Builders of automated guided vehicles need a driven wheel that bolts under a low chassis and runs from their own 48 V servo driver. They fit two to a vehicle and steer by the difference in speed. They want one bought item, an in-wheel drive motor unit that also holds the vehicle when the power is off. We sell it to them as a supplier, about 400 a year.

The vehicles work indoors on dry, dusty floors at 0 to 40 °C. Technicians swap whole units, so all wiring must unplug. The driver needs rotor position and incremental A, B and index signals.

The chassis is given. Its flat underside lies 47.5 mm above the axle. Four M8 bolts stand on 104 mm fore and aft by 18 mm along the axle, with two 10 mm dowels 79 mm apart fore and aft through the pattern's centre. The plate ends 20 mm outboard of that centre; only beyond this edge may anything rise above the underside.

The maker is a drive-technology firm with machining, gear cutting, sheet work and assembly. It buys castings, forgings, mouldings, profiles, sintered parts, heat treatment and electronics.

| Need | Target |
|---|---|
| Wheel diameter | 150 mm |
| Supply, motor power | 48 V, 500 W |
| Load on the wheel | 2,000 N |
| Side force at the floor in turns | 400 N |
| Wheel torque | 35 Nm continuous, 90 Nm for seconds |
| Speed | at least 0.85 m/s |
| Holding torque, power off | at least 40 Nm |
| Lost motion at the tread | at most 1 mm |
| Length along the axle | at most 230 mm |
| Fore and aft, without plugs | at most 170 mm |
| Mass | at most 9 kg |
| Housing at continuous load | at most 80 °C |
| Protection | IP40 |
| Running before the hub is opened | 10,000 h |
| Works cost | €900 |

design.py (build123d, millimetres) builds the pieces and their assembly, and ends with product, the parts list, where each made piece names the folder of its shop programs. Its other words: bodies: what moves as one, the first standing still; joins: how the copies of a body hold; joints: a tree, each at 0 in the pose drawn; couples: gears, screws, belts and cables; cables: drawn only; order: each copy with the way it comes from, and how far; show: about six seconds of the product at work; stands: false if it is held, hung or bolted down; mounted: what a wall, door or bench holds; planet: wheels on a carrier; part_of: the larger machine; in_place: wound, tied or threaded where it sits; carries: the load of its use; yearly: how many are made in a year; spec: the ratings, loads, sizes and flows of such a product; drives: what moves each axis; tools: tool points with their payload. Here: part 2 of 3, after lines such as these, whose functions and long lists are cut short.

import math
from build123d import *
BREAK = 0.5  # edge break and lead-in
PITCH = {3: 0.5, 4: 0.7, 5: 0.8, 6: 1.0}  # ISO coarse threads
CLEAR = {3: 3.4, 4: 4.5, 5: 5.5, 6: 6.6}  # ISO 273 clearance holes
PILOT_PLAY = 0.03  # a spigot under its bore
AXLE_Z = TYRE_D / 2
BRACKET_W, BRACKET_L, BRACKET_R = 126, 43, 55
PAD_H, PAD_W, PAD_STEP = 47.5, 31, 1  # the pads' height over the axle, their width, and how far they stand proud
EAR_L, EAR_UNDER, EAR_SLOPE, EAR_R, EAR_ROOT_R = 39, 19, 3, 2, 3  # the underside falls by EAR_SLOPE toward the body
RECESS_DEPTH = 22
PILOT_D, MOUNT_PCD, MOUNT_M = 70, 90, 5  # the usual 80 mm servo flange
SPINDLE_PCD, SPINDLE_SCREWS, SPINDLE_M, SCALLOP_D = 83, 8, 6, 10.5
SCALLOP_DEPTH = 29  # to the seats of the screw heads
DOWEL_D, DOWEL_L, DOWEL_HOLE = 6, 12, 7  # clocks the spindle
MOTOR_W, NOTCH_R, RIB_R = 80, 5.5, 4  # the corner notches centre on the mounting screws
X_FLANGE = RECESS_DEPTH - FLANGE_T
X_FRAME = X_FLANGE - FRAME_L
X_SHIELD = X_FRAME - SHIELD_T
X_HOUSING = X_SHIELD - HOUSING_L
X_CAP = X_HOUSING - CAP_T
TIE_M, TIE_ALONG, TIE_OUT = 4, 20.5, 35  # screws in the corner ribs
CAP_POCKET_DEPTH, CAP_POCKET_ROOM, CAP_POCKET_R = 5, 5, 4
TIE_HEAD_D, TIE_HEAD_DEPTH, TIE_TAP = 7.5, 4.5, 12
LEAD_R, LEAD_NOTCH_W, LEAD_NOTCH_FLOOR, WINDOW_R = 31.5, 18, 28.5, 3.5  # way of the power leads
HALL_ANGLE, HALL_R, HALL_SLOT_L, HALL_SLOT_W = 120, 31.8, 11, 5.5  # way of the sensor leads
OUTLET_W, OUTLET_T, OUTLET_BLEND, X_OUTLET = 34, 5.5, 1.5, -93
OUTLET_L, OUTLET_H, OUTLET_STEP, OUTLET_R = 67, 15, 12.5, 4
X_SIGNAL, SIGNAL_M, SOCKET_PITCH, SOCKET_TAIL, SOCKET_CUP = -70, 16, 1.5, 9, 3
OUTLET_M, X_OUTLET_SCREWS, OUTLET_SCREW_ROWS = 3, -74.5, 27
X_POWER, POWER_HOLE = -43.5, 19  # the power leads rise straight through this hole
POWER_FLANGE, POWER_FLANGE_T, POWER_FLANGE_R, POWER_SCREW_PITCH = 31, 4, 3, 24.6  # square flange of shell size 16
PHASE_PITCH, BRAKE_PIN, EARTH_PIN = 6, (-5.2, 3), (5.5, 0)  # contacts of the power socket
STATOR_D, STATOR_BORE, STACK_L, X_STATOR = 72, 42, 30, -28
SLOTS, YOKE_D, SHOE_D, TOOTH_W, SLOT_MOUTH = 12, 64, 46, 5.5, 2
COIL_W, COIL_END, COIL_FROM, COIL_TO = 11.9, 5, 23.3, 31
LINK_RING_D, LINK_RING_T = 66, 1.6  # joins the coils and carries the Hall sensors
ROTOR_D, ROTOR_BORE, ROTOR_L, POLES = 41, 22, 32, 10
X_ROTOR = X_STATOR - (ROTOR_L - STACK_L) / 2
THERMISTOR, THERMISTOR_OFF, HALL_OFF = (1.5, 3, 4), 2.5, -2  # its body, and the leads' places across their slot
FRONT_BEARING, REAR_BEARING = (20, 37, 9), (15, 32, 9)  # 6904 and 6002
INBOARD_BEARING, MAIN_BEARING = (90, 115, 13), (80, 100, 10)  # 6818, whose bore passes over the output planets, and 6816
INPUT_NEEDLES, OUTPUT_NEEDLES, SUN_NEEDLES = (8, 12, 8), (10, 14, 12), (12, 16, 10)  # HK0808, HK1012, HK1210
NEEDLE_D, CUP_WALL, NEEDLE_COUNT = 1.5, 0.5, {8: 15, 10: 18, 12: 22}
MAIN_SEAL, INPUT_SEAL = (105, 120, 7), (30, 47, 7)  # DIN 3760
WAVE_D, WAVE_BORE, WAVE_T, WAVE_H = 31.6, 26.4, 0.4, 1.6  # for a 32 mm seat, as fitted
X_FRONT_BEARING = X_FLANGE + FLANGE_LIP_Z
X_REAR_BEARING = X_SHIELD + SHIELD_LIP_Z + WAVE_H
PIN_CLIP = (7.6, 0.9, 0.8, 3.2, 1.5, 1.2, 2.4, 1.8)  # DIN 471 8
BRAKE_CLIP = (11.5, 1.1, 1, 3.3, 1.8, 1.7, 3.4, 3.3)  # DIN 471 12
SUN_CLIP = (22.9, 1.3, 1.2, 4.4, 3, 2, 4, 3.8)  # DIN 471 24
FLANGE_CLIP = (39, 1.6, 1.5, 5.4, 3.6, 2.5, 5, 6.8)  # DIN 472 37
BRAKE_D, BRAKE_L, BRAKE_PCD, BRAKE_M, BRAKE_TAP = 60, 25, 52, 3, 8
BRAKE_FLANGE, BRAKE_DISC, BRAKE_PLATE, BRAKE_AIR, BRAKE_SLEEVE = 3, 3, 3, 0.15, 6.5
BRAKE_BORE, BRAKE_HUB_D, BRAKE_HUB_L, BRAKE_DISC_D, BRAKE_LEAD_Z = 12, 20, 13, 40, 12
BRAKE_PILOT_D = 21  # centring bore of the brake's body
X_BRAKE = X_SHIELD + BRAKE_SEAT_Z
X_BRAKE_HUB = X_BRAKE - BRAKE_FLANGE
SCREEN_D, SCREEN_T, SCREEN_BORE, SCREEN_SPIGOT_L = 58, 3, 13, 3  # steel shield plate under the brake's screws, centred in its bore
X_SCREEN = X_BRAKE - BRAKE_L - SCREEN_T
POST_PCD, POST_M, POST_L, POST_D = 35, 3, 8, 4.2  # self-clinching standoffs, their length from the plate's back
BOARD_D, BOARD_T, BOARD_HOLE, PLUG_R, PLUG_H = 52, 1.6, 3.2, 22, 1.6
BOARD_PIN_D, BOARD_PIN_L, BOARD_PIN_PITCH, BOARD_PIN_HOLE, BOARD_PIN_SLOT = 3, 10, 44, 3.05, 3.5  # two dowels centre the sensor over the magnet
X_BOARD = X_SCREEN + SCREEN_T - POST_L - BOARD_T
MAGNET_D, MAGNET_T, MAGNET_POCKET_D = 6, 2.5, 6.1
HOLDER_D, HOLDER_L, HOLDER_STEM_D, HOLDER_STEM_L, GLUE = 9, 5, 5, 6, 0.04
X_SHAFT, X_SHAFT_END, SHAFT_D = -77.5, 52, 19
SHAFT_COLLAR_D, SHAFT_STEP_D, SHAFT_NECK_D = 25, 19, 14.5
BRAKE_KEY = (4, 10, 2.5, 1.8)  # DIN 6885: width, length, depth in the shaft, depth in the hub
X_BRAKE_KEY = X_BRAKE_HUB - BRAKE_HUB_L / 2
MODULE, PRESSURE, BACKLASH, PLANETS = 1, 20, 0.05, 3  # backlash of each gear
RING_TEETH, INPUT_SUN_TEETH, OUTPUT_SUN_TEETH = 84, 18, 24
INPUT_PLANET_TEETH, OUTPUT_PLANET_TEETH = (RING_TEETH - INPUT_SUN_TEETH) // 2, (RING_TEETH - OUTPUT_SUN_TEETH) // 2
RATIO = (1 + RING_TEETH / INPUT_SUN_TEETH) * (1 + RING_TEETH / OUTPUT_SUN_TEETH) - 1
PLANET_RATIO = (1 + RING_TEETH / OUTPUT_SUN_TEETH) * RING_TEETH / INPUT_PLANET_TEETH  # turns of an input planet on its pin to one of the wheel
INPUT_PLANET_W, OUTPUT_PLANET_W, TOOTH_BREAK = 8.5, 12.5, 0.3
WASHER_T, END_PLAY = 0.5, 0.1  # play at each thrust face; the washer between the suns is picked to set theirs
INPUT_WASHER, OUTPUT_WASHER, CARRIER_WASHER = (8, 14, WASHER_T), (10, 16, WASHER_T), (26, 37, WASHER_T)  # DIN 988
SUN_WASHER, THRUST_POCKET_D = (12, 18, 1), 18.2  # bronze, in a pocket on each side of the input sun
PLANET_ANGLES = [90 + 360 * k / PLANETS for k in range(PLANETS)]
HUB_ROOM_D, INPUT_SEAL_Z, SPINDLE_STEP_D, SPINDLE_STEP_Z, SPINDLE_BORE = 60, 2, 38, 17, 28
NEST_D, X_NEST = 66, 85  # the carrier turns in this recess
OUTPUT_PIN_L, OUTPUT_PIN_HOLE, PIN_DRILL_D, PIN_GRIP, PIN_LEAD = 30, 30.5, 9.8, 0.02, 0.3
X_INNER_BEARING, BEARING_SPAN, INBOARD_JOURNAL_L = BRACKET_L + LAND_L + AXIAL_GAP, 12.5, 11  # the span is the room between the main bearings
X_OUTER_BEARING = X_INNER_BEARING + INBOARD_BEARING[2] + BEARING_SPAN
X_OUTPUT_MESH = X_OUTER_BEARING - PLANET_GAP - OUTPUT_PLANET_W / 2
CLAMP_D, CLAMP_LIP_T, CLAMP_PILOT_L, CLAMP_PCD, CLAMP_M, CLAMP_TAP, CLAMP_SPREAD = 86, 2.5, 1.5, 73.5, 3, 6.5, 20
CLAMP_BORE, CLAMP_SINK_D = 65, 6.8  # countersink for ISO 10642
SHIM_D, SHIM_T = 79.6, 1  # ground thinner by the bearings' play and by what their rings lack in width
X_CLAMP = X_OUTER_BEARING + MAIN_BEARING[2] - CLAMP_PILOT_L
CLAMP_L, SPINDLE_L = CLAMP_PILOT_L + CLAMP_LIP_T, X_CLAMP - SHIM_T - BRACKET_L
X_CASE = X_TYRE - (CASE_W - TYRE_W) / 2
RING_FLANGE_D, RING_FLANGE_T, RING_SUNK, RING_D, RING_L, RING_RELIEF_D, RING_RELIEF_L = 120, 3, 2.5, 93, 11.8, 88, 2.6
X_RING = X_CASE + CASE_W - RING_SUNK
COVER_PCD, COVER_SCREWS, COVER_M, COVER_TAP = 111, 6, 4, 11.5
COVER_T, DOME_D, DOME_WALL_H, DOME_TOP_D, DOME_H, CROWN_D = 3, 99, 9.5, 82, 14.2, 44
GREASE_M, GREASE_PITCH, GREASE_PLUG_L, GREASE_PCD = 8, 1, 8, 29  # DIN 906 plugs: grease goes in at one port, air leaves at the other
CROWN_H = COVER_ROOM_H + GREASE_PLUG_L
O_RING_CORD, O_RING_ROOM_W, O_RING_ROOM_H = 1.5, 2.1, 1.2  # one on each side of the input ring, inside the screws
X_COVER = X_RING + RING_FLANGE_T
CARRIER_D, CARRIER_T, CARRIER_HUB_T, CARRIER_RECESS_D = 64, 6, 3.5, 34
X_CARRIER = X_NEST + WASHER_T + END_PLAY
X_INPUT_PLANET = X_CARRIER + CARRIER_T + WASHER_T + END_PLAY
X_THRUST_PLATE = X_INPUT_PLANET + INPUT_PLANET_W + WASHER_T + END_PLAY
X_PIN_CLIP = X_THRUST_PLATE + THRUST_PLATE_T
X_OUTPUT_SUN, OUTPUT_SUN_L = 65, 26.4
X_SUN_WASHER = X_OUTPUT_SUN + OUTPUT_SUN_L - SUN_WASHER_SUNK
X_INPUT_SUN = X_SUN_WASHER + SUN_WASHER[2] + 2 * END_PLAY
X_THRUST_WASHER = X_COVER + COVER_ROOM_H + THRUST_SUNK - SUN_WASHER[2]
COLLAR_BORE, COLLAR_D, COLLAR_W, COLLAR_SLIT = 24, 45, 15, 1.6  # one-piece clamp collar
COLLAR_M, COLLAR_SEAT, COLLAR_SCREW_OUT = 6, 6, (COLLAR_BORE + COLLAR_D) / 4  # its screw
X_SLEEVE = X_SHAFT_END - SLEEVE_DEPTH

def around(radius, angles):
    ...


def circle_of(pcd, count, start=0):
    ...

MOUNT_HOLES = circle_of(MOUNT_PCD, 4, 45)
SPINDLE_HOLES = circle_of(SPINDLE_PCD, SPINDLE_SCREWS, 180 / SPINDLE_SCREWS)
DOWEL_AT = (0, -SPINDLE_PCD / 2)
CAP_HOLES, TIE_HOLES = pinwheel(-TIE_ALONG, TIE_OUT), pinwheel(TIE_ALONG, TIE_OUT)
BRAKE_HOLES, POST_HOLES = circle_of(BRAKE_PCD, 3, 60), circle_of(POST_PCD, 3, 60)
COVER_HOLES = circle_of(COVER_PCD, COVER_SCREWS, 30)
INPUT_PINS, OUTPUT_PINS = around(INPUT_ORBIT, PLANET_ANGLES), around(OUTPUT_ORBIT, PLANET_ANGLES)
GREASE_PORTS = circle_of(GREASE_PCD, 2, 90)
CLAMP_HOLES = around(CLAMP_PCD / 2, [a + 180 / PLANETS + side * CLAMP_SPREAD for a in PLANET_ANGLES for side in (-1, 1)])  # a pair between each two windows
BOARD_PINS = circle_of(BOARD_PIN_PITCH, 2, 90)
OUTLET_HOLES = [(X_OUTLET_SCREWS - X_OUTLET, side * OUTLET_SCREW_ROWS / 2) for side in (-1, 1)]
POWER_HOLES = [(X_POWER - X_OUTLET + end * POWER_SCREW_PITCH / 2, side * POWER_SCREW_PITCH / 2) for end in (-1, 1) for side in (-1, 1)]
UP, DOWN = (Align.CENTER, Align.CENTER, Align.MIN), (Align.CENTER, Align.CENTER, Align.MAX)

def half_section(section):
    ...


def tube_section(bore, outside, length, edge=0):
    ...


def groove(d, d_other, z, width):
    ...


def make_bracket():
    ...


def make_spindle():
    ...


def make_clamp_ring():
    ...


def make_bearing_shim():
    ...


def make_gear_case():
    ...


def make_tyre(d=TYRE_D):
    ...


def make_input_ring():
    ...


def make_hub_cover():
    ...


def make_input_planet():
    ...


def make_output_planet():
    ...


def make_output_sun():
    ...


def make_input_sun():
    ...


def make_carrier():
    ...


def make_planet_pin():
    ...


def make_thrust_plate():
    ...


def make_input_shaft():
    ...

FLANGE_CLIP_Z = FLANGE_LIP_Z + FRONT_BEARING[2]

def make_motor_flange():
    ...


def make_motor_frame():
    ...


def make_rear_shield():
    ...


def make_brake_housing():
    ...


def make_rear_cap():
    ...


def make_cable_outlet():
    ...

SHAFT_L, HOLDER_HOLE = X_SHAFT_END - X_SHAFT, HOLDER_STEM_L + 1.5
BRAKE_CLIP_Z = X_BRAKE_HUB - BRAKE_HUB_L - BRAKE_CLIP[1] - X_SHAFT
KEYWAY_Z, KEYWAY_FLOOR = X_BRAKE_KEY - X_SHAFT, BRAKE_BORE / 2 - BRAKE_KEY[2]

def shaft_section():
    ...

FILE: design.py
def make_motor_shaft():
    with BuildPart() as shaft:
        revolve(half_section(shaft_section()), axis=Axis.Z)
        revolve(groove(BRAKE_CLIP[0], SHAFT_NECK_D, BRAKE_CLIP_Z, BRAKE_CLIP[1]), axis=Axis.Z, mode=Mode.SUBTRACT)
        Cylinder(HOLDER_STEM_D / 2, HOLDER_HOLE, align=UP, mode=Mode.SUBTRACT)
        with BuildSketch(Plane.YZ.offset(KEYWAY_FLOOR)):
            with Locations((0, KEYWAY_Z)):
                SlotOverall(BRAKE_KEY[1], BRAKE_KEY[0], rotation=90)
        extrude(amount=BRAKE_KEY[0], mode=Mode.SUBTRACT)
    return shaft.part


HOLDER_SECTION = [
    (0, -HOLDER_STEM_L), (HOLDER_STEM_D - GLUE, -HOLDER_STEM_L, TOOTH_BREAK), (HOLDER_STEM_D - GLUE, 0), (HOLDER_D, 0), (HOLDER_D, HOLDER_L, TOOTH_BREAK),
    (MAGNET_POCKET_D, HOLDER_L), (MAGNET_POCKET_D, HOLDER_L - MAGNET_T), (0, HOLDER_L - MAGNET_T)]


def make_magnet_holder():
    with BuildPart() as holder:
        revolve(half_section(HOLDER_SECTION), axis=Axis.Z)
    return holder.part


SCREEN_SPIGOT_D, BOARD_PIN_SEAT = BRAKE_PILOT_D - PILOT_PLAY, BOARD_PIN_D - PIN_GRIP
SCREEN_SECTION = [
    (SCREEN_BORE, 0), (SCREEN_D, 0, BREAK), (SCREEN_D, SCREEN_T, TOOTH_BREAK), (SCREEN_SPIGOT_D, SCREEN_T),
    (SCREEN_SPIGOT_D, SCREEN_T + SCREEN_SPIGOT_L, BREAK), (SCREEN_BORE, SCREEN_T + SCREEN_SPIGOT_L)]


def make_shield_plate():
    with BuildPart() as plate:
        revolve(half_section(SCREEN_SECTION), axis=Axis.Z)
        for places, d in ((BRAKE_HOLES, CLEAR[BRAKE_M]), (POST_HOLES, POST_D)):
            with Locations(*places):
                Cylinder(d / 2, SCREEN_T, align=UP, mode=Mode.SUBTRACT)
        with Locations(*[Pos(x, y) * Rot(180, 0, 0) for x, y in BOARD_PINS]):
            CounterSinkHole(BOARD_PIN_SEAT / 2, BOARD_PIN_D / 2 + PIN_LEAD, SCREEN_T, 90)
    return plate.part


def make_sensor_board():
    with BuildPart() as board:
        with BuildSketch():
            Circle(BOARD_D / 2)
            with Locations(*POST_HOLES):
                Circle(BOARD_HOLE / 2, mode=Mode.SUBTRACT)
            with Locations(BOARD_PINS[0]):
                Circle(BOARD_PIN_HOLE / 2, mode=Mode.SUBTRACT)
            with Locations(BOARD_PINS[1]):
                SlotOverall(BOARD_PIN_SLOT, BOARD_PIN_HOLE, rotation=90, mode=Mode.SUBTRACT)
        extrude(amount=BOARD_T)
    return board.part


# ---------------------------------------------------------------- bought units

def make_stator_stack():
    with BuildPart() as stack:
        with BuildSketch():
            Circle(STATOR_D / 2)
            Circle(YOKE_D / 2, mode=Mode.SUBTRACT)
            with PolarLocations((YOKE_D + 2) / 4, SLOTS):
                Rectangle((YOKE_D + 2) / 2, TOOTH_W)
            Circle(SHOE_D / 2)
            Circle(STATOR_BORE / 2, mode=Mode.SUBTRACT)
            with PolarLocations(SHOE_D / 2, SLOTS, 180 / SLOTS):
                Rectangle(SHOE_D - STATOR_BORE + 1, SLOT_MOUTH, mode=Mode.SUBTRACT)
        extrude(amount=STACK_L)
    return stack.part


def make_stator_coils():
    with BuildPart() as coils:
        for k in range(SLOTS):
            with BuildSketch(Plane.YZ.rotated((0, 0, 360 * k / SLOTS)).offset(COIL_FROM)):
                with Locations((0, STACK_L / 2)):
                    RectangleRounded(COIL_W, STACK_L + 2 * COIL_END, COIL_END - 1)
                    Rectangle(TOOTH_W, STACK_L, mode=Mode.SUBTRACT)
            extrude(amount=COIL_TO - COIL_FROM)
    return coils.part


def make_hall_ring():
    with BuildPart() as ring:
        with BuildSketch(Plane.XY.offset(-COIL_END)):
            Circle(LINK_RING_D / 2)
            Circle(STATOR_BORE / 2, mode=Mode.SUBTRACT)
            with PolarLocations(LINK_RING_D / 2, 1, HALL_ANGLE):
                with Locations((0, THERMISTOR_OFF)):
                    Rectangle(2 * THERMISTOR[1], THERMISTOR[1], mode=Mode.SUBTRACT)  # passes the thermistor's lead
        extrude(amount=-LINK_RING_T)
        with Locations((0, 0, -COIL_END)):
            with PolarLocations((STATOR_BORE + SHOE_D) / 4, 3, 180 / SLOTS + 60, 180):
                Box(1.4, 3, COIL_END - 0.3, align=UP)  # Hall sensors, beside the ends of the magnets
    return ring.part


def make_rotor():
    with BuildPart() as rotor:
        with BuildSketch():
            Circle(ROTOR_D / 2)
            Circle(ROTOR_BORE / 2, mode=Mode.SUBTRACT)
            with PolarLocations(ROTOR_D / 2, POLES):
                Rectangle(6, 1.5, mode=Mode.SUBTRACT)  # between the magnets
        extrude(amount=ROTOR_L)
    return rotor.part


def make_thermistor():
    with BuildPart() as thermistor:
        Box(*THERMISTOR, align=(Align.MIN, Align.CENTER, Align.MIN))
    return thermistor.part


BRAKE_PLATE_Z = BRAKE_FLANGE + BRAKE_DISC + 2 * BRAKE_AIR


def make_brake_body():
    with BuildPart() as body:
        with Locations((0, 0, BRAKE_PLATE_Z + BRAKE_PLATE)):
            Cylinder(BRAKE_D / 2, BRAKE_L - BRAKE_PLATE_Z - BRAKE_PLATE, align=UP)
        chamfer(body.edges().group_by(Axis.Z)[-1], BREAK)
        Cylinder(BRAKE_D / 2, BRAKE_FLANGE, align=UP)
        with Locations(*BRAKE_HOLES):
            Cylinder(BRAKE_SLEEVE / 2, BRAKE_L, align=UP)
            Cylinder(CLEAR[BRAKE_M] / 2, BRAKE_L, align=UP, mode=Mode.SUBTRACT)
        Cylinder(BRAKE_PILOT_D / 2, BRAKE_L, align=UP, mode=Mode.SUBTRACT)
    return body.part


def make_brake_armature():
    with BuildPart() as armature:
        with BuildSketch(Plane.XY.offset(BRAKE_PLATE_Z)):
            Circle(BRAKE_D / 2 - 0.5)
            Circle(BRAKE_PILOT_D / 2, mode=Mode.SUBTRACT)
            with Locations(*BRAKE_HOLES):
                Circle(BRAKE_SLEEVE / 2 + 0.1, mode=Mode.SUBTRACT)
        extrude(amount=BRAKE_PLATE)
    return armature.part


def make_brake_disc():
    with BuildPart() as disc:
        with Locations((0, 0, BRAKE_FLANGE + BRAKE_AIR)):
            Cylinder(BRAKE_DISC_D / 2, BRAKE_DISC, align=UP)
        with Locations((0, 0, BRAKE_FLANGE)):
            Cylinder(BRAKE_HUB_D / 2, BRAKE_HUB_L, align=UP)
        Cylinder(BRAKE_BORE / 2, BRAKE_L, align=UP, mode=Mode.SUBTRACT)
        Box(BRAKE_BORE / 2 + BRAKE_KEY[3], BRAKE_KEY[0], BRAKE_L, align=(Align.MIN, Align.CENTER, Align.MIN), mode=Mode.SUBTRACT)
    return disc.part


SIGNAL_FLANGE, SIGNAL_FLATS, POWER_NOSE_D = 20, 18, 25.4
SIGNAL_SOCKET = dict(tail=SOCKET_TAIL, high=4, bore=12, pins=[(p, 0.8) for p in circle_of(6.4, 11, 180) + circle_of(3.2, 5, 90) + [(0, 0)]])  # IEC 61076-2-101 M12, A-coded
POWER_SOCKET = dict(tail=0, high=22, bore=21,
                    pins=[((0, k * PHASE_PITCH), 3.6) for k in (-1, 0, 1)] + [(EARTH_PIN, 3.6)] + [((BRAKE_PIN[0], k * BRAKE_PIN[1]), 1.6) for k in (-1, 1)])


def make_signal_shell(tail, high, bore, pins):
    with BuildPart() as shell:
        revolve(half_section([(bore, -tail), (SIGNAL_M, -tail), (SIGNAL_M, 0), (SIGNAL_FLANGE, 0), (SIGNAL_FLANGE, high, TOOTH_BREAK), (bore, high, TOOTH_BREAK)]), axis=Axis.Z)
        with Locations((0, SIGNAL_FLANGE / 2), (0, -SIGNAL_FLANGE / 2)):  # spanner flats
            Box(SIGNAL_FLANGE, SIGNAL_FLANGE - SIGNAL_FLATS, high, align=UP, mode=Mode.SUBTRACT)
    return shell.part


def make_power_shell(tail, high, bore, pins):
    with BuildPart() as shell:
        with BuildSketch():
            RectangleRounded(POWER_FLANGE, POWER_FLANGE, POWER_FLANGE_R)
            Circle(bore / 2, mode=Mode.SUBTRACT)
            with GridLocations(POWER_SCREW_PITCH, POWER_SCREW_PITCH, 2, 2):
                Circle(CLEAR[OUTLET_M] / 2, mode=Mode.SUBTRACT)
        extrude(amount=POWER_FLANGE_T)
        revolve(half_section([(bore, 0), (POWER_NOSE_D, 0), (POWER_NOSE_D, high, BREAK), (bore, high, BREAK)]), axis=Axis.Z)
    return shell.part


def make_socket_insert(tail, high, bore, pins):
    with BuildPart() as insert:
        with Locations((0, 0, -tail)):
            Cylinder(bore / 2, tail + high - 9, align=UP)
            Cylinder(bore / 2 - 1.6, tail + high - 0.5, align=UP)
        with Locations((bore / 2 - 1.6, 0, high)):
            Box(0.8, 1, 9, align=DOWN, mode=Mode.SUBTRACT)  # coding key
        for place, d in pins:
            with Locations((*place, -tail)):
                Cylinder(d / 2, tail + high, align=UP, mode=Mode.SUBTRACT)
    return insert.part


def make_socket_contacts(tail, high, bore, pins):
    with BuildPart() as contacts:
        for place, d in pins:
            with Locations((*place, -tail - SOCKET_CUP)):
                Cylinder(d / 2, SOCKET_CUP + tail + high - 1, align=UP)
            with Locations((*place, high)):
                Cylinder(d / 2 - 0.2, 8, align=DOWN, mode=Mode.SUBTRACT)
    return contacts.part


def make_clamp_collar():
    with BuildPart() as collar:
        revolve(half_section(tube_section(COLLAR_BORE, COLLAR_D, COLLAR_W, TOOTH_BREAK)), axis=Axis.Z)
        Box(COLLAR_D, COLLAR_SLIT, COLLAR_W, align=(Align.MIN, Align.CENTER, Align.MIN), mode=Mode.SUBTRACT)
        with Locations(Plane(origin=(COLLAR_SCREW_OUT, 0, COLLAR_W / 2), z_dir=(0, 1, 0))):
            Cylinder(COLLAR_M / 2, COLLAR_D, align=DOWN, mode=Mode.SUBTRACT)
            Cylinder(CLEAR[COLLAR_M] / 2, COLLAR_SEAT, align=UP, mode=Mode.SUBTRACT)
            with Locations((0, 0, COLLAR_SEAT)):
                Cylinder(SCALLOP_D / 2, COLLAR_D, align=UP, mode=Mode.SUBTRACT)
    return collar.part


def make_grease_plug():
    with BuildPart() as plug:
        Cylinder(GREASE_M / 2, GREASE_PLUG_L, align=DOWN)
        chamfer(plug.edges().filter_by(GeomType.CIRCLE), 0.6 * GREASE_PITCH)
        with BuildSketch():
            RegularPolygon(GREASE_M / 4, 6, major_radius=False)
        extrude(amount=-GREASE_PLUG_L / 2, mode=Mode.SUBTRACT)
    return plug.part


def make_race(bore, outside, width, outer, shields=False):
    """The inner or outer ring of a deep-groove ball bearing."""
    pitch, ball = (bore + outside) / 2, (outside - bore) / 4
    with BuildPart() as race:
        revolve(half_section(tube_section(*((pitch + 0.6 * ball, outside) if outer else (bore, pitch - 0.6 * ball)), width, 0.04 * width)), axis=Axis.Z)
        with Locations((0, 0, width / 2)):
            Torus(pitch / 2, 0.51 * ball, mode=Mode.SUBTRACT)
        for z in (0.06 * width, 0.9 * width) if shields else ():
            revolve(groove(pitch - 0.5 * ball, pitch + ball, z, 0.04 * width), axis=Axis.Z)
    return race.part


def make_balls(bore, outside, width):
    pitch, ball = (bore + outside) / 2, (outside - bore) / 4
    with BuildPart() as balls:
        revolve(groove(pitch - 0.35 * ball, pitch + 0.35 * ball, width / 2 - 0.2 * ball, 0.8 * ball), axis=Axis.Z)  # the cage
        with Locations((0, 0, width / 2)):
            with PolarLocations(pitch / 2, round(1.83 * pitch / ball)):
                Sphere(ball / 2)
    return balls.part


def make_needle_cup(bore, outside, length):
    with BuildPart() as cup:
        Cylinder(outside / 2, length)
        fillet(cup.edges().filter_by(GeomType.CIRCLE), 0.8 * CUP_WALL)  # drawn and rolled over
        Cylinder(outside / 2 - CUP_WALL, length - 2 * CUP_WALL, mode=Mode.SUBTRACT)
        Cylinder(bore / 2 + 0.2 * NEEDLE_D, length, mode=Mode.SUBTRACT)  # the lips keep the cage in
    return Pos(0, 0, length / 2) * cup.part


def make_needles(bore, outside, length):
    middle, room = (bore + NEEDLE_D) / 2, length - 2 * CUP_WALL
    with BuildPart() as needles:
        Cylinder(middle + 0.25 * NEEDLE_D, room - 0.2)  # the cage
        Cylinder(middle - 0.2 * NEEDLE_D, room, mode=Mode.SUBTRACT)
        with PolarLocations(middle, NEEDLE_COUNT[bore]):
            Cylinder(NEEDLE_D / 2 - 0.01, room - 0.4 * NEEDLE_D - 0.6)
    return Pos(0, 0, length / 2) * needles.part


def make_lip_seal(shaft, outside, width, dust_lip=False):
    r, h = shaft / 2, (outside - shaft) / 2
    ring = [(0.93, 0), (1, 0.1), (1, 0.9), (0.93, 1), (0.76, 1), (0.72, 0.95), (0.72, 0.28)]
    lip = [(0.3, 0.28), (0.25, 0.42), (0.3, 0.56), (0.3, 0.76), (0.36, 0.8), (0.36, 0.88), (0.3, 0.95), (0.23, 0.95), (0, 0.72), (0.205, 0.28), (0.22, 0)]
    with BuildPart() as seal:
        with BuildSketch(Plane.XZ):
            with BuildLine():
                Polyline(*[(r + a * h, b * width) for a, b in ring], *[(r + a * width, b * width) for a, b in lip], close=True)
            make_face()
            with Locations((r + 0.34 * width, 0.66 * width)):
                Circle(0.07 * width)  # the garter spring
            if dust_lip:
                with BuildLine():
                    Polyline(*[(r + a * width, b * width) for a, b in [(0.25, 0.02), (0.25, 0.2), (0, 0.1), (0, 0.04)]], close=True)
                make_face()
        revolve(axis=Axis.Z)
    return seal.part


def make_o_ring(bore):
    with BuildPart() as ring:
        Torus((bore + O_RING_CORD) / 2, O_RING_CORD / 2)
    return ring.part


def make_washer(bore, outside, thickness):
    with BuildPart() as washer:
        revolve(half_section(tube_section(bore + 0.06, outside, thickness)), axis=Axis.Z)
    return washer.part


def make_wave_washer():
    wave = (WAVE_H - WAVE_T) / 2
    rim = lambda d: Edge.make_spline([(*around(d / 2, [a])[0], wave + wave * math.cos(math.radians(3 * a))) for a in range(0, 360, 10)], periodic=True)
    with BuildPart() as washer:
        extrude(Face.make_surface_from_curves(rim(WAVE_BORE), rim(WAVE_D)), amount=WAVE_T, dir=(0, 0, 1))
    return washer.part


def make_shaft_circlip(groove_d, groove_w, thickness, lug, widest, hole, lug_w, gap):
    inner, across = groove_d / 2, (gap + lug_w) / 2
    with BuildPart() as ring:
        with BuildSketch() as flat:
            with Locations((0, 0.2 * widest)):
                Circle(inner + 0.8 * widest)
            with Locations((-across, -0.6 * inner), (across, -0.6 * inner)):
                Rectangle(lug_w, inner + lug, align=(Align.CENTER, Align.MAX))
            Circle(inner + lug, mode=Mode.INTERSECT)
            Circle(inner, mode=Mode.SUBTRACT)
            Rectangle(gap, inner + 2 * lug, align=(Align.CENTER, Align.MAX), mode=Mode.SUBTRACT)
            fillet(flat.vertices(), 0.15 * widest)
            with Locations(*[(side * across, -math.sqrt((inner + lug - hole) ** 2 - across**2)) for side in (-1, 1)]):
                Circle(hole / 2, mode=Mode.SUBTRACT)
        extrude(amount=thickness)
    return ring.part


def make_bore_circlip(groove_d, groove_w, thickness, lug, widest, hole, lug_w, gap):
    outer = groove_d / 2
    reach, across = outer - lug + hole, (gap + lug_w) / 2
    turn = math.asin(across / reach)
    with BuildPart() as ring:
        with BuildSketch() as flat:
            Circle(outer + widest)
            with Locations((0, -0.2 * widest)):
                Circle(outer - 0.8 * widest, mode=Mode.SUBTRACT)
            with Locations(Location((0, 0, 0), (0, 0, math.degrees(turn)))):
                with Locations((-gap / 4, -outer)):
                    Rectangle(lug_w + gap / 2, 2 * lug)
            mirror(about=Plane.YZ)
            Circle(outer, mode=Mode.INTERSECT)
            Rectangle(gap, 2 * outer, align=(Align.CENTER, Align.MAX), mode=Mode.SUBTRACT)
            fillet(flat.vertices(), 0.2 * widest)
            with Locations(*[(side * across, -reach * math.cos(turn)) for side in (-1, 1)]):
                Circle(hole / 2, mode=Mode.SUBTRACT)
        extrude(amount=thickness)
    return ring.part


def make_dowel(d, length):
    with BuildPart() as dowel:
        revolve(half_section([(0, 0), (0.9 * d, 0), (d, 0.18 * d), (d, length, 0.05 * d), (0, length)]), axis=Axis.Z)
    return dowel.part


def make_key(width, length, *depths):
    with BuildPart() as key:
        with BuildSketch():
            SlotOverall(length, width)
        extrude(amount=width)
        chamfer(key.edges().filter_by(Plane.XY), 0.05 * width)
    return key.part


def make_magnet():
    with BuildPart() as magnet:
        Cylinder(MAGNET_D / 2, MAGNET_T, align=UP)
        chamfer(magnet.edges().filter_by(GeomType.CIRCLE), 0.15)
    return magnet.part


def make_standoff():
    with BuildPart() as standoff:
        revolve(half_section(tube_section(POST_M, POST_D, POST_L)), axis=Axis.Z)  # its hexagon head sinks flush into the sheet
    return standoff.part


def make_screw(kind, m, length):
    """A socket cap screw (ISO 4762), a button head screw (ISO 7380) or a pan head screw (ISO 7045)."""
    head_d, head_h = {"ISO4762": {3: (5.5, 3), 4: (7, 4), 5: (8.5, 5), 6: (10, 6)}, "ISO7380": {4: (7.6, 2.2)}, "ISO7045": {3: (5.6, 2.4)}}[kind][m]
    with BuildPart() as screw:
        Cylinder(head_d / 2, head_h, align=UP)
        fillet(screw.edges().sort_by(Axis.Z)[-1], 0.1 * m if kind == "ISO4762" else 0.6 * head_h)
        Cylinder(m / 2, length, align=DOWN)
        chamfer(screw.edges().sort_by(Axis.Z)[0], 0.1 * m)
        with BuildSketch(Plane.XY.offset(head_h)):
            if kind == "ISO7045":
                Rectangle(m, 0.22 * m)
                Rectangle(0.22 * m, m)
            else:
                RegularPolygon({3: 2.5, 4: 3 if kind == "ISO4762" else 2.5, 5: 4, 6: 5}[m] / 2, 6, major_radius=False)
        extrude(amount=-0.55 * head_h, mode=Mode.SUBTRACT)
    return screw.part


def make_countersunk_screw(m, length):
    """ISO 10642; its origin lies in the top of the head."""
    head_d, socket = 2.24 * m, 2
    with BuildPart() as screw:
        revolve(half_section([(0, 0), (head_d, 0), (m, (m - head_d) / 2), (m, -length, 0.1 * m), (0, -length)]), axis=Axis.Z)
        with BuildSketch():
            RegularPolygon(socket / 2, 6, major_radius=False)
        extrude(amount=-0.44 * m, mode=Mode.SUBTRACT)
    return screw.part


# ---------------------------------------------------------------- assembly

def at(x, place=(0, 0), turn=0, way=1):
    """On the axle, or beside it at place; way = -1 points the piece's z toward the motor's rear."""
    return Location(Plane(origin=(x, place[0], AXLE_Z + place[1]), x_dir=(0, 1, 0), z_dir=(way, 0, 0))) * Rot(0, 0, turn)


def on_outlet(x, out=0, across=0):
    return Location(Plane(origin=(x, MOTOR_W / 2 + out, AXLE_Z + across), x_dir=(1, 0, 0), z_dir=(0, 1, 0)))


# All screws are fitted with thread locker.
SCREWS = {"Spindle screw": ("ISO4762", SPINDLE_M, 20), "Motor screw": ("ISO4762", MOUNT_M, 20), "Frame screw": ("ISO4762", TIE_M, 16), "Cap screw": ("ISO7380", TIE_M, 45),
          "Cover screw": ("ISO7380", COVER_M, 16), "Brake screw": ("ISO4762", BRAKE_M, 35), "Outlet screw": ("ISO4762", OUTLET_M, 20), "Board screw": ("ISO7045", POST_M, 6),
          "Socket screw": ("ISO4762", OUTLET_M, 25), "Collar screw": ("ISO4762", COLLAR_M, 16)}
CLAMP_SCREW_L = 10
X_CLAMP_SCREW = X_CLAMP + CLAMP_L - (CLAMP_SINK_D - 2.24 * CLAMP_M) / 2
X_OUTPUT_PLANET = X_OUTPUT_MESH - OUTPUT_PLANET_W / 2
X_OUTPUT_WASHERS = (X_OUTPUT_PLANET - WASHER_T - END_PLAY, X_OUTPUT_PLANET + OUTPUT_PLANET_W + END_PLAY)
X_INPUT_WASHERS = (X_CARRIER + CARRIER_T, X_THRUST_PLATE - WASHER_T)
X_OUTPUT_NEEDLES, X_INPUT_NEEDLES = X_OUTPUT_MESH - OUTPUT_NEEDLES[2] / 2, X_INPUT_PLANET + (INPUT_PLANET_W - INPUT_NEEDLES[2]) / 2
X_THERMISTOR = X_STATOR - COIL_END + 0.5

if __name__ == "__main__":
    screw = {name: make_screw(*size) for name, size in SCREWS.items()}
    output_planet, output_cup, output_needles, output_washer = make_output_planet(), make_needle_cup(*OUTPUT_NEEDLES), make_needles(*OUTPUT_NEEDLES), make_washer(*OUTPUT_WASHER)
    input_planet, input_cup, input_needles, input_washer = make_input_planet(), make_needle_cup(*INPUT_NEEDLES), make_needles(*INPUT_NEEDLES), make_washer(*INPUT_WASHER)
    output_pin, planet_pin, pin_clip = make_dowel(OUTPUT_NEEDLES[0], OUTPUT_PIN_L), make_planet_pin(), make_shaft_circlip(*PIN_CLIP)
    sun_washer, standoff, board_pin = make_washer(*SUN_WASHER), make_standoff(), make_dowel(BOARD_PIN_D, BOARD_PIN_L)
    clamp_screw, grease_plug = make_countersunk_screw(CLAMP_M, CLAMP_SCREW_L), make_grease_plug()
    assembly = Compound(children=[
        at(0) * make_bracket(),  # Bracket-1
        at(BRACKET_L) * make_spindle(),  # Spindle-1
        at(BRACKET_L + DOWEL_HOLE - 1, DOWEL_AT, way=-1) * make_dowel(DOWEL_D, DOWEL_L),  # Spindle dowel-1
        *[at(SCALLOP_DEPTH, p, way=-1) * screw["Spindle screw"] for p in SPINDLE_HOLES],  # Spindle screw
        at(X_CASE) * make_gear_case(),  # Gear case-1
        at(X_CASE) * make_tyre(),  # Tyre-1
        at(X_CASE) * make_lip_seal(*MAIN_SEAL, dust_lip=True),  # Main seal-1
        at(X_INNER_BEARING) * make_race(*INBOARD_BEARING, False),  # Inboard bearing inner ring-1
        at(X_INNER_BEARING) * make_balls(*INBOARD_BEARING),  # Inboard bearing balls-1
        at(X_INNER_BEARING) * make_race(*INBOARD_BEARING, True),  # Inboard bearing outer ring-1
        at(X_OUTER_BEARING) * make_race(*MAIN_BEARING, False),  # Main bearing inner ring-1
        at(X_OUTER_BEARING) * make_balls(*MAIN_BEARING),  # Main bearing balls-1
        at(X_OUTER_BEARING) * make_race(*MAIN_BEARING, True),  # Main bearing outer ring-1
        at(X_CLAMP - SHIM_T) * make_bearing_shim(),  # Bearing shim-1
        at(X_CLAMP) * make_clamp_ring(),  # Clamp ring-1
        *[at(X_CLAMP_SCREW, p) * clamp_screw for p in CLAMP_HOLES],  # Clamp screw
        *[at(X_NEST - OUTPUT_PIN_L, p) * output_pin for p in OUTPUT_PINS],  # Output pin
        *[at(X_OUTPUT_PLANET, p, a + 180 / OUTPUT_PLANET_TEETH) * output_planet for p, a in zip(OUTPUT_PINS, PLANET_ANGLES)],  # Output planet
        *[at(X_OUTPUT_NEEDLES, p) * output_cup for p in OUTPUT_PINS],  # Output needle cup
        *[at(X_OUTPUT_NEEDLES, p) * output_needles for p in OUTPUT_PINS],  # Output needles
        *[at(x, p) * output_washer for x in X_OUTPUT_WASHERS for p in OUTPUT_PINS],  # Output washer
        at(X_OUTPUT_SUN) * make_output_sun(),  # Output sun-1
        at(X_OUTPUT_SUN + BREAK) * make_needle_cup(*SUN_NEEDLES),  # Sun needle cup-1
        at(X_OUTPUT_SUN + BREAK) * make_needles(*SUN_NEEDLES),  # Sun needles-1
        at(X_CARRIER) * make_carrier(),  # Carrier-1
        at(X_CARRIER - WASHER_T) * make_washer(*CARRIER_WASHER),  # Carrier washer-1
        at(X_CARRIER + CARRIER_HUB_T) * make_shaft_circlip(*SUN_CLIP),  # Sun circlip-1
        *[at(X_CARRIER, p) * planet_pin for p in INPUT_PINS],  # Planet pin
        *[at(X_INPUT_PLANET, p, a) * input_planet for p, a in zip(INPUT_PINS, PLANET_ANGLES)],  # Input planet
        *[at(X_INPUT_NEEDLES, p) * input_cup for p in INPUT_PINS],  # Input needle cup
        *[at(X_INPUT_NEEDLES, p) * input_needles for p in INPUT_PINS],  # Input needles
        *[at(x, p) * input_washer for x in X_INPUT_WASHERS for p in INPUT_PINS],  # Input washer
        at(X_THRUST_PLATE) * make_thrust_plate(),  # Thrust plate-1
        *[at(X_PIN_CLIP, p, a) * pin_clip for p, a in zip(INPUT_PINS, PLANET_ANGLES)],  # Pin circlip
        at(X_SLEEVE) * make_input_shaft(),  # Input shaft-1
        at(X_SLEEVE) * make_clamp_collar(),  # Clamp collar-1
        at(X_SLEEVE + COLLAR_W / 2, (COLLAR_SCREW_OUT, COLLAR_SEAT)) * Rot(-90, 0, 0) * screw["Collar screw"],  # Collar screw-1
        at(X_INPUT_SUN, turn=PLANET_ANGLES[0]) * make_input_sun(),  # Input sun-1
        *[at(x) * sun_washer for x in (X_SUN_WASHER, X_THRUST_WASHER)],  # Thrust washer
        at(BRACKET_L + INPUT_SEAL_Z) * make_lip_seal(*INPUT_SEAL),  # Input seal-1
        at(X_RING) * make_input_ring(),  # Input ring-1
        at(X_RING - O_RING_ROOM_H / 2) * make_o_ring(MAIN_BEARING[1]),  # Case O-ring-1
        at(X_COVER + O_RING_ROOM_H / 2) * make_o_ring(RING_D),  # Cover O-ring-1

        at(X_COVER) * make_hub_cover(),  # Hub cover-1
        *[at(X_COVER + COVER_T, p) * screw["Cover screw"] for p in COVER_HOLES],  # Cover screw
        *[at(X_COVER + CROWN_H, p) * grease_plug for p in GREASE_PORTS],  # Grease plug
        at(X_FLANGE) * make_motor_flange(),  # Motor flange-1
        at(X_FRAME) * make_motor_frame(),  # Motor frame-1
        at(X_SHIELD) * make_rear_shield(),  # Rear shield-1
        at(X_HOUSING) * make_brake_housing(),  # Brake housing-1
        at(X_CAP) * make_rear_cap(),  # Rear cap-1
        *[at(X_FLANGE, p, way=-1) * screw["Motor screw"] for p in MOUNT_HOLES],  # Motor screw
        *[at(x, p, way=way) * screw["Frame screw"] for x, way in ((RECESS_DEPTH - TIE_HEAD_DEPTH, 1), (X_SHIELD + TIE_HEAD_DEPTH, -1)) for p in TIE_HOLES],  # Frame screw
        *[at(X_CAP + CAP_POCKET_DEPTH, p, way=-1) * screw["Cap screw"] for p in CAP_HOLES],  # Cap screw
        at(X_STATOR) * make_stator_stack(),  # Stator stack-1
        at(X_STATOR) * make_stator_coils(),  # Stator coils-1
        at(X_STATOR) * make_hall_ring(),  # Hall ring-1
        at(X_THERMISTOR, turn=HALL_ANGLE) * Pos(COIL_TO, THERMISTOR_OFF) * make_thermistor(),  # Thermistor-1
        at(X_ROTOR) * make_rotor(),  # Rotor-1
        at(X_SHAFT) * make_motor_shaft(),  # Motor shaft-1
        on_outlet(X_BRAKE_KEY, KEYWAY_FLOOR - MOTOR_W / 2) * make_key(*BRAKE_KEY),  # Brake key-1
        at(X_FRONT_BEARING) * make_race(*FRONT_BEARING, False),  # Front bearing inner ring-1
        at(X_FRONT_BEARING) * make_balls(*FRONT_BEARING),  # Front bearing balls-1
        at(X_FRONT_BEARING) * make_race(*FRONT_BEARING, True, shields=True),  # Front bearing outer ring-1
        at(X_FLANGE + FLANGE_CLIP_Z) * make_bore_circlip(*FLANGE_CLIP),  # Flange circlip-1
        at(X_REAR_BEARING) * make_race(*REAR_BEARING, False),  # Rear bearing inner ring-1
        at(X_REAR_BEARING) * make_balls(*REAR_BEARING),  # Rear bearing balls-1
        at(X_REAR_BEARING) * make_race(*REAR_BEARING, True, shields=True),  # Rear bearing outer ring-1
        at(X_REAR_BEARING - WAVE_H) * make_wave_washer(),  # Wave washer-1
        at(X_BRAKE, way=-1) * make_brake_body(),  # Brake body-1
        at(X_BRAKE, way=-1) * make_brake_armature(),  # Brake armature-1
        at(X_BRAKE, way=-1) * make_brake_disc(),  # Brake disc-1
        at(X_BRAKE_HUB - BRAKE_HUB_L, way=-1) * make_shaft_circlip(*BRAKE_CLIP),  # Brake circlip-1
        *[at(X_SCREEN, p, way=-1) * screw["Brake screw"] for p in BRAKE_HOLES],  # Brake screw
        at(X_SCREEN) * make_shield_plate(),  # Shield plate-1
        *[at(X_SCREEN + SCREEN_T, p, way=-1) * standoff for p in POST_HOLES],  # Standoff
        *[at(X_SCREEN + SCREEN_T, p, way=-1) * board_pin for p in BOARD_PINS],  # Board dowel
        at(X_SHAFT, way=-1) * make_magnet_holder(),  # Magnet holder-1
        at(X_SHAFT - HOLDER_L) * make_magnet(),  # Encoder magnet-1
        at(X_BOARD) * make_sensor_board(),  # Sensor board-1
        *[at(X_BOARD, p, way=-1) * screw["Board screw"] for p in POST_HOLES],  # Board screw
        on_outlet(X_OUTLET) * make_cable_outlet(),  # Cable outlet-1
        *[on_outlet(X_OUTLET + x, OUTLET_H, z) * screw["Outlet screw"] for x, z in OUTLET_HOLES],  # Outlet screw
        on_outlet(X_POWER, OUTLET_H) * make_power_shell(**POWER_SOCKET),  # Power socket shell-1
        on_outlet(X_POWER, OUTLET_H) * make_socket_insert(**POWER_SOCKET),  # Power socket insert-1
        on_outlet(X_POWER, OUTLET_H) * make_socket_contacts(**POWER_SOCKET),  # Power socket contacts-1
        *[on_outlet(X_OUTLET + x, OUTLET_H + POWER_FLANGE_T, z) * screw["Socket screw"] for x, z in POWER_HOLES],  # Socket screw
        on_outlet(X_SIGNAL, OUTLET_H) * make_signal_shell(**SIGNAL_SOCKET),  # Signal socket shell-1
        on_outlet(X_SIGNAL, OUTLET_H) * make_socket_insert(**SIGNAL_SOCKET),  # Signal socket insert-1
        on_outlet(X_SIGNAL, OUTLET_H) * make_socket_contacts(**SIGNAL_SOCKET),  # Signal socket contacts-1
    ])


def copies(name, count, first=1):
    return [f"{name}-{k}" for k in range(first, first + count)]


def made(name, material, finish):
    return {name: {"folder": name.lower().replace(" ", "_"), "material": material, "finish": finish}}


def bought(what, material, finish, grams, **more):
    return {"bought": what, "material": material, "finish": finish, "grams": grams, **more}


def bought_bearing(name, what, *grams):
    materials = ("bearing steel", "steel balls in a brass cage", "bearing steel")
    return {f"{name} bearing {part}": bought(what, material, "ground steel", mass) for part, material, mass in zip(BEARING_PARTS, materials, grams)}


def bearing(name):
    return [f"{name} bearing {part}-1" for part in BEARING_PARTS]


def socket(kind):
    return [f"{kind} socket {part}-1" for part in ("shell", "insert", "contacts")]


def thread(male, d, pitch, place, start, end):
    return {"male": male, "d": d, "pitch": pitch, "from": [*place, start], "to": [*place, end]}


def hinge(name, on, x, place=(0, 0)):
    return {"name": name, "type": "hinge", "on": on, "moves": name, "at": [x, place[0], AXLE_Z + place[1]], "axis": [1, 0, 0]}


def put(names, way, travel):
    return {"put": names if isinstance(names, list) else [names], "from": way, "travel": travel}


def first(*names):
    return {"put": list(names)}


def lead(d, finish, angle, points):
    """A lead in the plane through the axle at angle: points of (x, radius, across, heading along x, heading outward)."""
    c, s = around(1, [angle])[0]
    return {"d": d, "finish": finish, "through": [["frame", [x, r * c - t * s, AXLE_Z + r * s + t * c], [dx, dr * c, dr * s]] for x, r, t, dx, dr in points]}


ALU, PROFILE, ALLOY, GEAR_STEEL = "aluminium 6061-T6", "aluminium 6063-T6", "alloy steel 42CrMo4", "case-hardening steel 16MnCr5"
MILD = "mild steel S235"
TREAD = "rubber NBR"
ANODISED = "#3c3c3e anodised aluminium"
MOTOR = "frameless servo motor 72 x 30, 12 slots, 10 poles, 48 V 500 W, 1.6 N m at 3000 rpm and 12 A, peak 4.8 N m, Hall sensors"
BRAKE = "spring-applied holding brake 2 N m, 24 V 8 W, bore 12, 60 x 25, flange"
POWER = "circular power connector, shell size 16, square flange 31, 3 + PE crimp contacts 3.6 for 45 A and 2 of 1.6 for 13 A, 250 V"
SIGNAL = "circular connector M12 A, 17 pins, panel, short body, M16 x 1.5, with leads, 30 V, 1.5 A"
GREASE = "45 g of synthetic EP gear grease, NLGI 0 (DIN 51826 GP HC 0 K-30), for life"  # half of the hub's free room
HK08, HK10, HK12 = "drawn cup needle bearing HK0808, 8 x 12 x 8", "drawn cup needle bearing HK1012, 10 x 14 x 12", "drawn cup needle bearing HK1210, 12 x 16 x 10"
BEARING_PARTS = ("inner ring", "balls", "outer ring")
OUT, IN, SIDE, ABOVE = [1, 0, 0], [-1, 0, 0], [0, 1, 0], [0, 0, 1]
RADIAL = [[0, y, z] for y, z in around(1, PLANET_ANGLES)]
THREE = range(1, PLANETS + 1)
MOTOR_NM, MOTOR_RPM, EFFICIENCY, OVERLOAD = 1.6, 3000, 0.9, 3
WHEEL_NM, RADIAL_LOAD = round(MOTOR_NM * RATIO * EFFICIENCY), 2000
POWER_CUPS_R, SIGNAL_CUPS_R = (MOTOR_W / 2 + OUTLET_H - kind["tail"] - SOCKET_CUP for kind in (POWER_SOCKET, SIGNAL_SOCKET))  # where the leads meet the contacts
X_LINK_RING, X_PLUG, X_BRAKE_LEAD = X_STATOR - COIL_END - LINK_RING_T, X_BOARD + BOARD_T + PLUG_H, X_BRAKE - BRAKE_LEAD_Z
BEND, BESIDE_BRAKE = (X_SIGNAL - X_PLUG) / 2, BRAKE_D / 2 + 3

product = {
    "name": "Geared in-wheel drive unit, 150 mm, 500 W",
    "yearly": 400,
    "part_of": "automated guided vehicle",
    "stands": False,
    "mounted": ["Bracket-1"],
    "pieces": {
        **made("Bracket", ALU, ANODISED),
        **made("Spindle", ALLOY, "blackened steel"),
        **made("Gear case", ALLOY, "blackened steel"),
        **made("Tyre", TREAD, "#23253a rubber"),
        **made("Input ring", ALLOY, "blackened steel"),
        **made("Hub cover", ALU, ANODISED),
        **made("Output planet", GEAR_STEEL, "steel"),
        **made("Output sun", GEAR_STEEL, "steel"),
        **made("Input planet", GEAR_STEEL, "steel"),
        **made("Input sun", GEAR_STEEL, "steel"),
        **made("Carrier", ALLOY, "steel"),
        **made("Planet pin", GEAR_STEEL, "steel"),
        **made("Thrust plate", "spring steel", "steel"),
        **made("Input shaft", GEAR_STEEL, "steel"),
        **made("Motor flange", ALU, ANODISED),
        **made("Motor frame", PROFILE, ANODISED),
        **made("Rear shield", ALU, ANODISED),
        **made("Brake housing", PROFILE, ANODISED),
        **made("Rear cap", ALU, ANODISED),
        **made("Cable outlet", ALU, ANODISED),
        **made("Motor shaft", ALLOY, "steel"),
        **made("Magnet holder", "brass C360", "brass"),
        **made("Shield plate", MILD, "zinc steel"),
        **made("Sensor board", "FR4", "green"),
        **made("Clamp ring", ALLOY, "steel"),
        **made("Bearing shim", "spring steel", "steel"),
        "Stator stack": bought(MOTOR, "laminated silicon steel", "steel", 390),
        "Stator coils": bought(MOTOR, "copper, potted", "copper", 200),
        "Hall ring": bought(MOTOR, "glass-epoxy board", "green", 7),
        "Rotor": bought(MOTOR, "steel ring with neodymium magnets", "nickel", 220),
        "Thermistor": bought("NTC thermistor 10 k, 200 C, with leads", "epoxy", "black plastic", 0.1),
        "Brake body": bought(BRAKE, "mild steel S235", "zinc steel", 330),
        "Brake armature": bought(BRAKE, "mild steel S235", "nitrided grey steel", 55),
        "Brake disc": bought(BRAKE, "steel hub, aluminium disc with linings", "black linings", 30),
        "Encoder magnet": bought("diametric encoder magnet 6 x 2.5, N35H", "neodymium", "nickel", 0.5),
        "Power socket shell": bought(POWER, "brass, nickel plated", "nickel", 45),
        "Power socket insert": bought(POWER, "pa66", "black plastic", 7),
        "Power socket contacts": bought(POWER, "brass, gold plated", "gold", 6),
        "Signal socket shell": bought(SIGNAL, "brass, nickel plated", "nickel", 13, threads=[thread(True, SIGNAL_M, SOCKET_PITCH, (0, 0), -SOCKET_TAIL, 0)]),
        "Signal socket insert": bought(SIGNAL, "pa66", "black plastic", 1.2),
        "Signal socket contacts": bought(SIGNAL, "brass, gold plated", "gold", 1.2),
        **bought_bearing("Inboard", "deep-groove ball bearing 6818, open, 90 x 115 x 13, 19.5 kN", 112, 38, 130),  # both with C3 play, for the tight outer ring
        **bought_bearing("Main", "thin section bearing 80 x 100 x 10, radial, 15 kN", 62.5, 19.3, 69.8),
        **bought_bearing("Front", "deep-groove ball bearing 6904-2Z, 20 x 37 x 9, 6.4 kN", 12, 6, 19),
        **bought_bearing("Rear", "deep-groove ball bearing 6002-2Z, 15 x 32 x 9, 5.6 kN", 10, 4, 16),
        "Input needle cup": bought(HK08, "case-hardened sheet steel", "bright steel", 1.49),
        "Input needles": bought(HK08, "bearing steel 100Cr6 needles in a steel cage", "bright steel", 1.22),
        "Output needle cup": bought(HK10, "case-hardened sheet steel", "bright steel", 2.64),
        "Output needles": bought(HK10, "bearing steel 100Cr6 needles in a steel cage", "bright steel", 2.16),
        "Sun needle cup": bought(HK12, "case-hardened sheet steel", "bright steel", 2.53),
        "Sun needles": bought(HK12, "bearing steel 100Cr6 needles in a steel cage", "bright steel", 2.07),
        "Main seal": bought("rotary shaft seal 105 x 120 x 7, type AS, nbr", "rubber", "black rubber", 34),
        "Input seal": bought("rotary shaft seal 30 x 47 x 7, type A, nbr", "rubber", "black rubber", 15.8),
        "Case O-ring": {"bought": f"ORING {MAIN_BEARING[1]}x{O_RING_CORD}", "material": "rubber NBR"},
        "Cover O-ring": {"bought": f"ORING {RING_D}x{O_RING_CORD}", "material": "rubber NBR"},
        "Input washer": bought("shim ring 8 x 14 x 0.5, steel, DIN 988", "spring steel", "steel", 0.4),
        "Output washer": bought("shim ring 10 x 16 x 0.5, steel, DIN 988", "spring steel", "steel", 0.48),
        "Carrier washer": bought("shim ring 26 x 37 x 0.5, steel, DIN 988", "spring steel", "steel", 2.1),
        "Thrust washer": bought("thrust washer 12 x 18 x 1, sintered bronze", "sintered bronze", "bronze", 1),
        "Wave washer": bought("wave spring washer for bearing 6201, 31.6 x 26.4 x 0.4, 50 N", "spring steel", "bright steel", 0.74, flexible=True),
        "Clamp collar": bought("one-piece clamp collar 24 x 45 x 15, steel, for screw M6", "steel C45", "blackened steel", 118,
                               threads=[{"male": False, "d": COLLAR_M, "pitch": PITCH[COLLAR_M], "from": [COLLAR_SCREW_OUT, -COLLAR_SLIT / 2, COLLAR_W / 2],
                                         "to": [COLLAR_SCREW_OUT, -math.sqrt((COLLAR_D / 2) ** 2 - COLLAR_SCREW_OUT**2), COLLAR_W / 2]}]),
        "Grease plug": bought("taper screw plug DIN906 M8x1, steel, hexagon socket 4", MILD, "blackened steel", 2.5,
                              threads=[{**thread(True, GREASE_M, GREASE_PITCH, (0, 0), 0, -GREASE_PLUG_L), "taper": "1:16"}]),
        "Pin circlip": bought("shaft circlip DIN 471 8 x 0.8, groove 7.6 x 0.9", "spring steel", "blackened spring steel", 0.24, flexible=True),
        "Brake circlip": bought("shaft circlip DIN 471 12 x 1, groove 11.5 x 1.1", "spring steel", "blackened spring steel", 0.5, flexible=True),
        "Sun circlip": bought("shaft circlip DIN 471 24 x 1.2, groove 22.9 x 1.3", "spring steel", "blackened spring steel", 1.8, flexible=True),
        "Flange circlip": bought("bore circlip DIN 472 37 x 1.5, groove 39 x 1.6", "spring steel", "blackened spring steel", 3.7, flexible=True),
        "Output pin": bought("hardened dowel pin 10 m6 x 30, steel, ISO 8734", "hardened steel, 60 HRC", "ground steel", 18.5),
        "Spindle dowel": bought("hardened dowel pin 6 m6 x 12, steel, ISO 8734", "hardened steel, 60 HRC", "ground steel", 2.6),
        "Board dowel": bought("hardened dowel pin 3 m6 x 10, steel, ISO 8734", "hardened steel, 60 HRC", "ground steel", 0.55),
        "Brake key": bought("parallel key DIN6885 A 4 x 4 x 10, steel C45", "steel C45", "bright steel", 1.15),
        "Standoff": {"bought": f"STANDOFF M{POST_M}x{POST_L}", "finish": "zinc steel"},
        "Clamp screw": {"bought": f"ISO10642 M{CLAMP_M}x{CLAMP_SCREW_L}", "finish": "blackened steel"},
        **{name: {"bought": f"{kind} M{m}x{length}", "finish": "blackened steel"} for name, (kind, m, length) in SCREWS.items()},
    },
    "bodies": {
        "frame": ["Bracket-1"],
        "wheel": ["Gear case-1", "Tyre-1", "Main seal-1", *bearing("Inboard")[1:], *bearing("Main")[1:], "Input ring-1", "Case O-ring-1", "Cover O-ring-1",
                  "Hub cover-1", "Thrust washer-2", *copies("Cover screw", COVER_SCREWS), *copies("Grease plug", 2)],
        "rotor": ["Motor shaft-1", "Rotor-1", "Brake key-1", "Brake disc-1", "Brake circlip-1", "Magnet holder-1", "Encoder magnet-1", "Input shaft-1", "Clamp collar-1",
                  "Collar screw-1", "Input sun-1", "Sun needles-1", *bearing("Front")[:2], *bearing("Rear")[:2]],
        "carrier": ["Carrier-1", "Carrier washer-1", "Output sun-1", "Thrust washer-1", "Sun needle cup-1", "Sun circlip-1", "Thrust plate-1",
                    *copies("Planet pin", PLANETS), *copies("Pin circlip", PLANETS),
                    *copies("Input needles", PLANETS), *copies("Input washer", 2 * PLANETS)],
        **{f"output planet {k}": [f"Output planet-{k}", f"Output needle cup-{k}"] for k in THREE},
        **{f"input planet {k}": [f"Input planet-{k}", f"Input needle cup-{k}"] for k in THREE},
    },
    "joins": [
        ["Tyre-1", "Gear case-1", "overmould"], ["Main seal-1", "Gear case-1", "press"], ["Input seal-1", "Spindle-1", "press"], ["Spindle dowel-1", "Spindle-1", "press"],
        *[[bearing(name)[2], "Gear case-1", "press"] for name in ("Inboard", "Main")], *[[name, "Shield plate-1", "press"] for name in copies("Standoff", 3) + copies("Board dowel", 2)],
        *[[f"Output pin-{k}", "Spindle-1", "press"] for k in THREE], *[[f"Planet pin-{k}", "Carrier-1", "press"] for k in THREE],
        *[[f"{stage} needle cup-{k}", f"{stage} planet-{k}", "press"] for stage in ("Input", "Output") for k in THREE], ["Sun needle cup-1", "Output sun-1", "press"],
        *[[f"Pin circlip-{k}", f"Planet pin-{k}", "snap"] for k in THREE], ["Sun circlip-1", "Output sun-1", "snap"],
        ["Flange circlip-1", "Motor flange-1", "snap"], ["Brake circlip-1", "Motor shaft-1", "snap"], ["Thrust washer-2", "Hub cover-1", "glue"],
        ["Clamp collar-1", "Input shaft-1", "clamp"], ["Input shaft-1", "Motor shaft-1", "clamp"],
        ["Front bearing inner ring-1", "Motor shaft-1", "press"], ["Rear bearing inner ring-1", "Motor shaft-1", "press"],
        ["Stator stack-1", "Motor frame-1", "press"], ["Rotor-1", "Motor shaft-1", "glue"], ["Thermistor-1", "Stator coils-1", "glue"],
        ["Magnet holder-1", "Motor shaft-1", "glue"], ["Encoder magnet-1", "Magnet holder-1", "glue"],
        # The sockets' inserts are keyed in their shells, and the contacts latch in the inserts
        *[[f"{kind} socket {part}-1", f"{kind} socket {seat}-1", "press"] for kind in ("Power", "Signal") for part, seat in (("insert", "shell"), ("contacts", "insert"))],
    ],
    "joints": [
        hinge("wheel", "frame", X_OUTPUT_MESH), hinge("rotor", "frame", X_ROTOR), hinge("carrier", "frame", X_CARRIER),
        *[hinge(f"output planet {k}", "frame", X_OUTPUT_MESH, p) for k, p in zip(THREE, OUTPUT_PINS)],
        *[hinge(f"input planet {k}", "carrier", X_INPUT_PLANET + INPUT_PLANET_W / 2, p) for k, p in zip(THREE, INPUT_PINS)],
    ],
    "couples": [
        *[{"follows": f"output planet {k}", "drive": "wheel", "ratio": RING_TEETH / OUTPUT_PLANET_TEETH, "between": [f"Output planet-{k}", "Gear case-1"]} for k in THREE],
        {"follows": "carrier", "drive": "output planet 1", "ratio": -OUTPUT_PLANET_TEETH / OUTPUT_SUN_TEETH, "between": ["Output sun-1", "Output planet-1"]},
        *[{"follows": f"input planet {k}", "drive": "wheel", "ratio": PLANET_RATIO, "planet": True, "between": [f"Input planet-{k}", "Input ring-1"]} for k in THREE],
        {"follows": "rotor", "drive": "input planet 1", "ratio": -RATIO / PLANET_RATIO, "planet": True, "between": ["Input sun-1", "Input planet-1"]},
    ],
    "drives": [{"joint": "wheel", "by": ["Stator stack-1", "Rotor-1"], "rated": WHEEL_NM, "peak": OVERLOAD * WHEEL_NM, "speed": round(6 * MOTOR_RPM / RATIO), "brake": True}],
    "tools": [{"on": "Bracket-1", "at": [EAR_L / 2, 0, AXLE_Z + PAD_H], "payload_kg": round(RADIAL_LOAD / 10)}],  # the vehicle's weight on the pads
    # The vehicle's servo driver stands outside the unit; its safe-torque-off input is the stop circuit, and it drops the brake's supply too.
    # 48 V, 12 A (36 A for seconds), driver to the 45 A power socket: three 2.5 mm2 PTFE phase leads to the stator. The driver holds the fuse and limits the current.
    # 24 V, 0.33 A, driver's brake output to power socket: two leads to the brake's coil.
    # 5 V, 0.15 A, driver's encoder input to signal socket: two seven-core leads to plug J1 of the sensor board (supply, A, B and Z pairs, Hall U V W, thermistor, screen).
    # From plug J2 of the board: a five-core lead to the Hall ring, and a twin lead to the thermistor.
    "cables": [  # stator and brake come with contacts crimped on their leads; these stand out of the outlet and latch in the insert there, so they need no slack
        *[lead(2.8, colour, 0, [(X_LINK_RING, LEAD_R, k * PHASE_PITCH, -1, 0), (X_POWER, LEAD_R + X_LINK_RING - X_POWER, k * PHASE_PITCH, 0, 1), (X_POWER, POWER_CUPS_R, k * PHASE_PITCH, 0, 1)])
          for k, colour in ((-1, "red plastic"), (0, "white plastic"), (1, "black plastic"))],
        *[lead(1.1, "yellow plastic", 0, [(X_BRAKE_LEAD, BRAKE_D / 2, t, 0, 1), (X_BRAKE_LEAD + 4, BRAKE_D / 2 + 4, t, 1, 0), (X_POWER + BRAKE_PIN[0] - 4, BRAKE_D / 2 + 4, t, 1, 0),
                                         (X_POWER + BRAKE_PIN[0], BRAKE_D / 2 + 8, t, 0, 1), (X_POWER + BRAKE_PIN[0], POWER_CUPS_R, t, 0, 1)]) for t in (-BRAKE_PIN[1], BRAKE_PIN[1])],
        *[lead(2.2, "grey plastic", 0, [(X_PLUG, PLUG_R, t, 0, 1), (X_PLUG, BESIDE_BRAKE - BEND, t, 0, 1), (X_PLUG + BEND, BESIDE_BRAKE, t, 1, 0), (X_SIGNAL, BESIDE_BRAKE + BEND, t, 0, 1),
                                       (X_SIGNAL, SIGNAL_CUPS_R, t, 0, 1)]) for t in (-2, 2)],
        *[lead(d, "blue plastic", HALL_ANGLE, [(x, HALL_R, t, -1, 0), (X_PLUG + BEND, HALL_R, t, -1, 0), (X_PLUG, HALL_R - BEND, t, 0, -1), (X_PLUG, PLUG_R, t, 0, -1)])
          for d, x, t in ((2, X_LINK_RING, HALL_OFF), (1.2, X_THERMISTOR, THERMISTOR_OFF))],
    ],
    "order": [
        {"group": "input shaft", "steps": [first("Input shaft-1"), put("Clamp collar-1", IN, 20)]},
        *[{"group": f"output planet {k}", "steps": [first(f"Output planet-{k}"), put([f"Output needle cup-{k}", f"Output needles-{k}"], OUT, 15),
                                                     put(f"Output washer-{k}", IN, 5), put(f"Output washer-{k + PLANETS}", OUT, 5)]} for k in THREE],  # grease holds the washers
        {"group": "wheel", "steps": [  # each main bearing is pressed in by its outer ring
            first("Gear case-1"), {"put": ["Tyre-1"], "in_place": "poured"}, put(bearing("Inboard"), IN, 25), put(bearing("Main"), OUT, 20), put("Main seal-1", IN, 15)]},
        *[{"group": f"input planet {k}", "steps": [first(f"Input planet-{k}"), put([f"Input needle cup-{k}", f"Input needles-{k}"], OUT, 12)]} for k in THREE],
        {"group": "output sun", "steps": [first("Output sun-1"), put(["Sun needle cup-1", "Sun needles-1"], IN, 15)]},
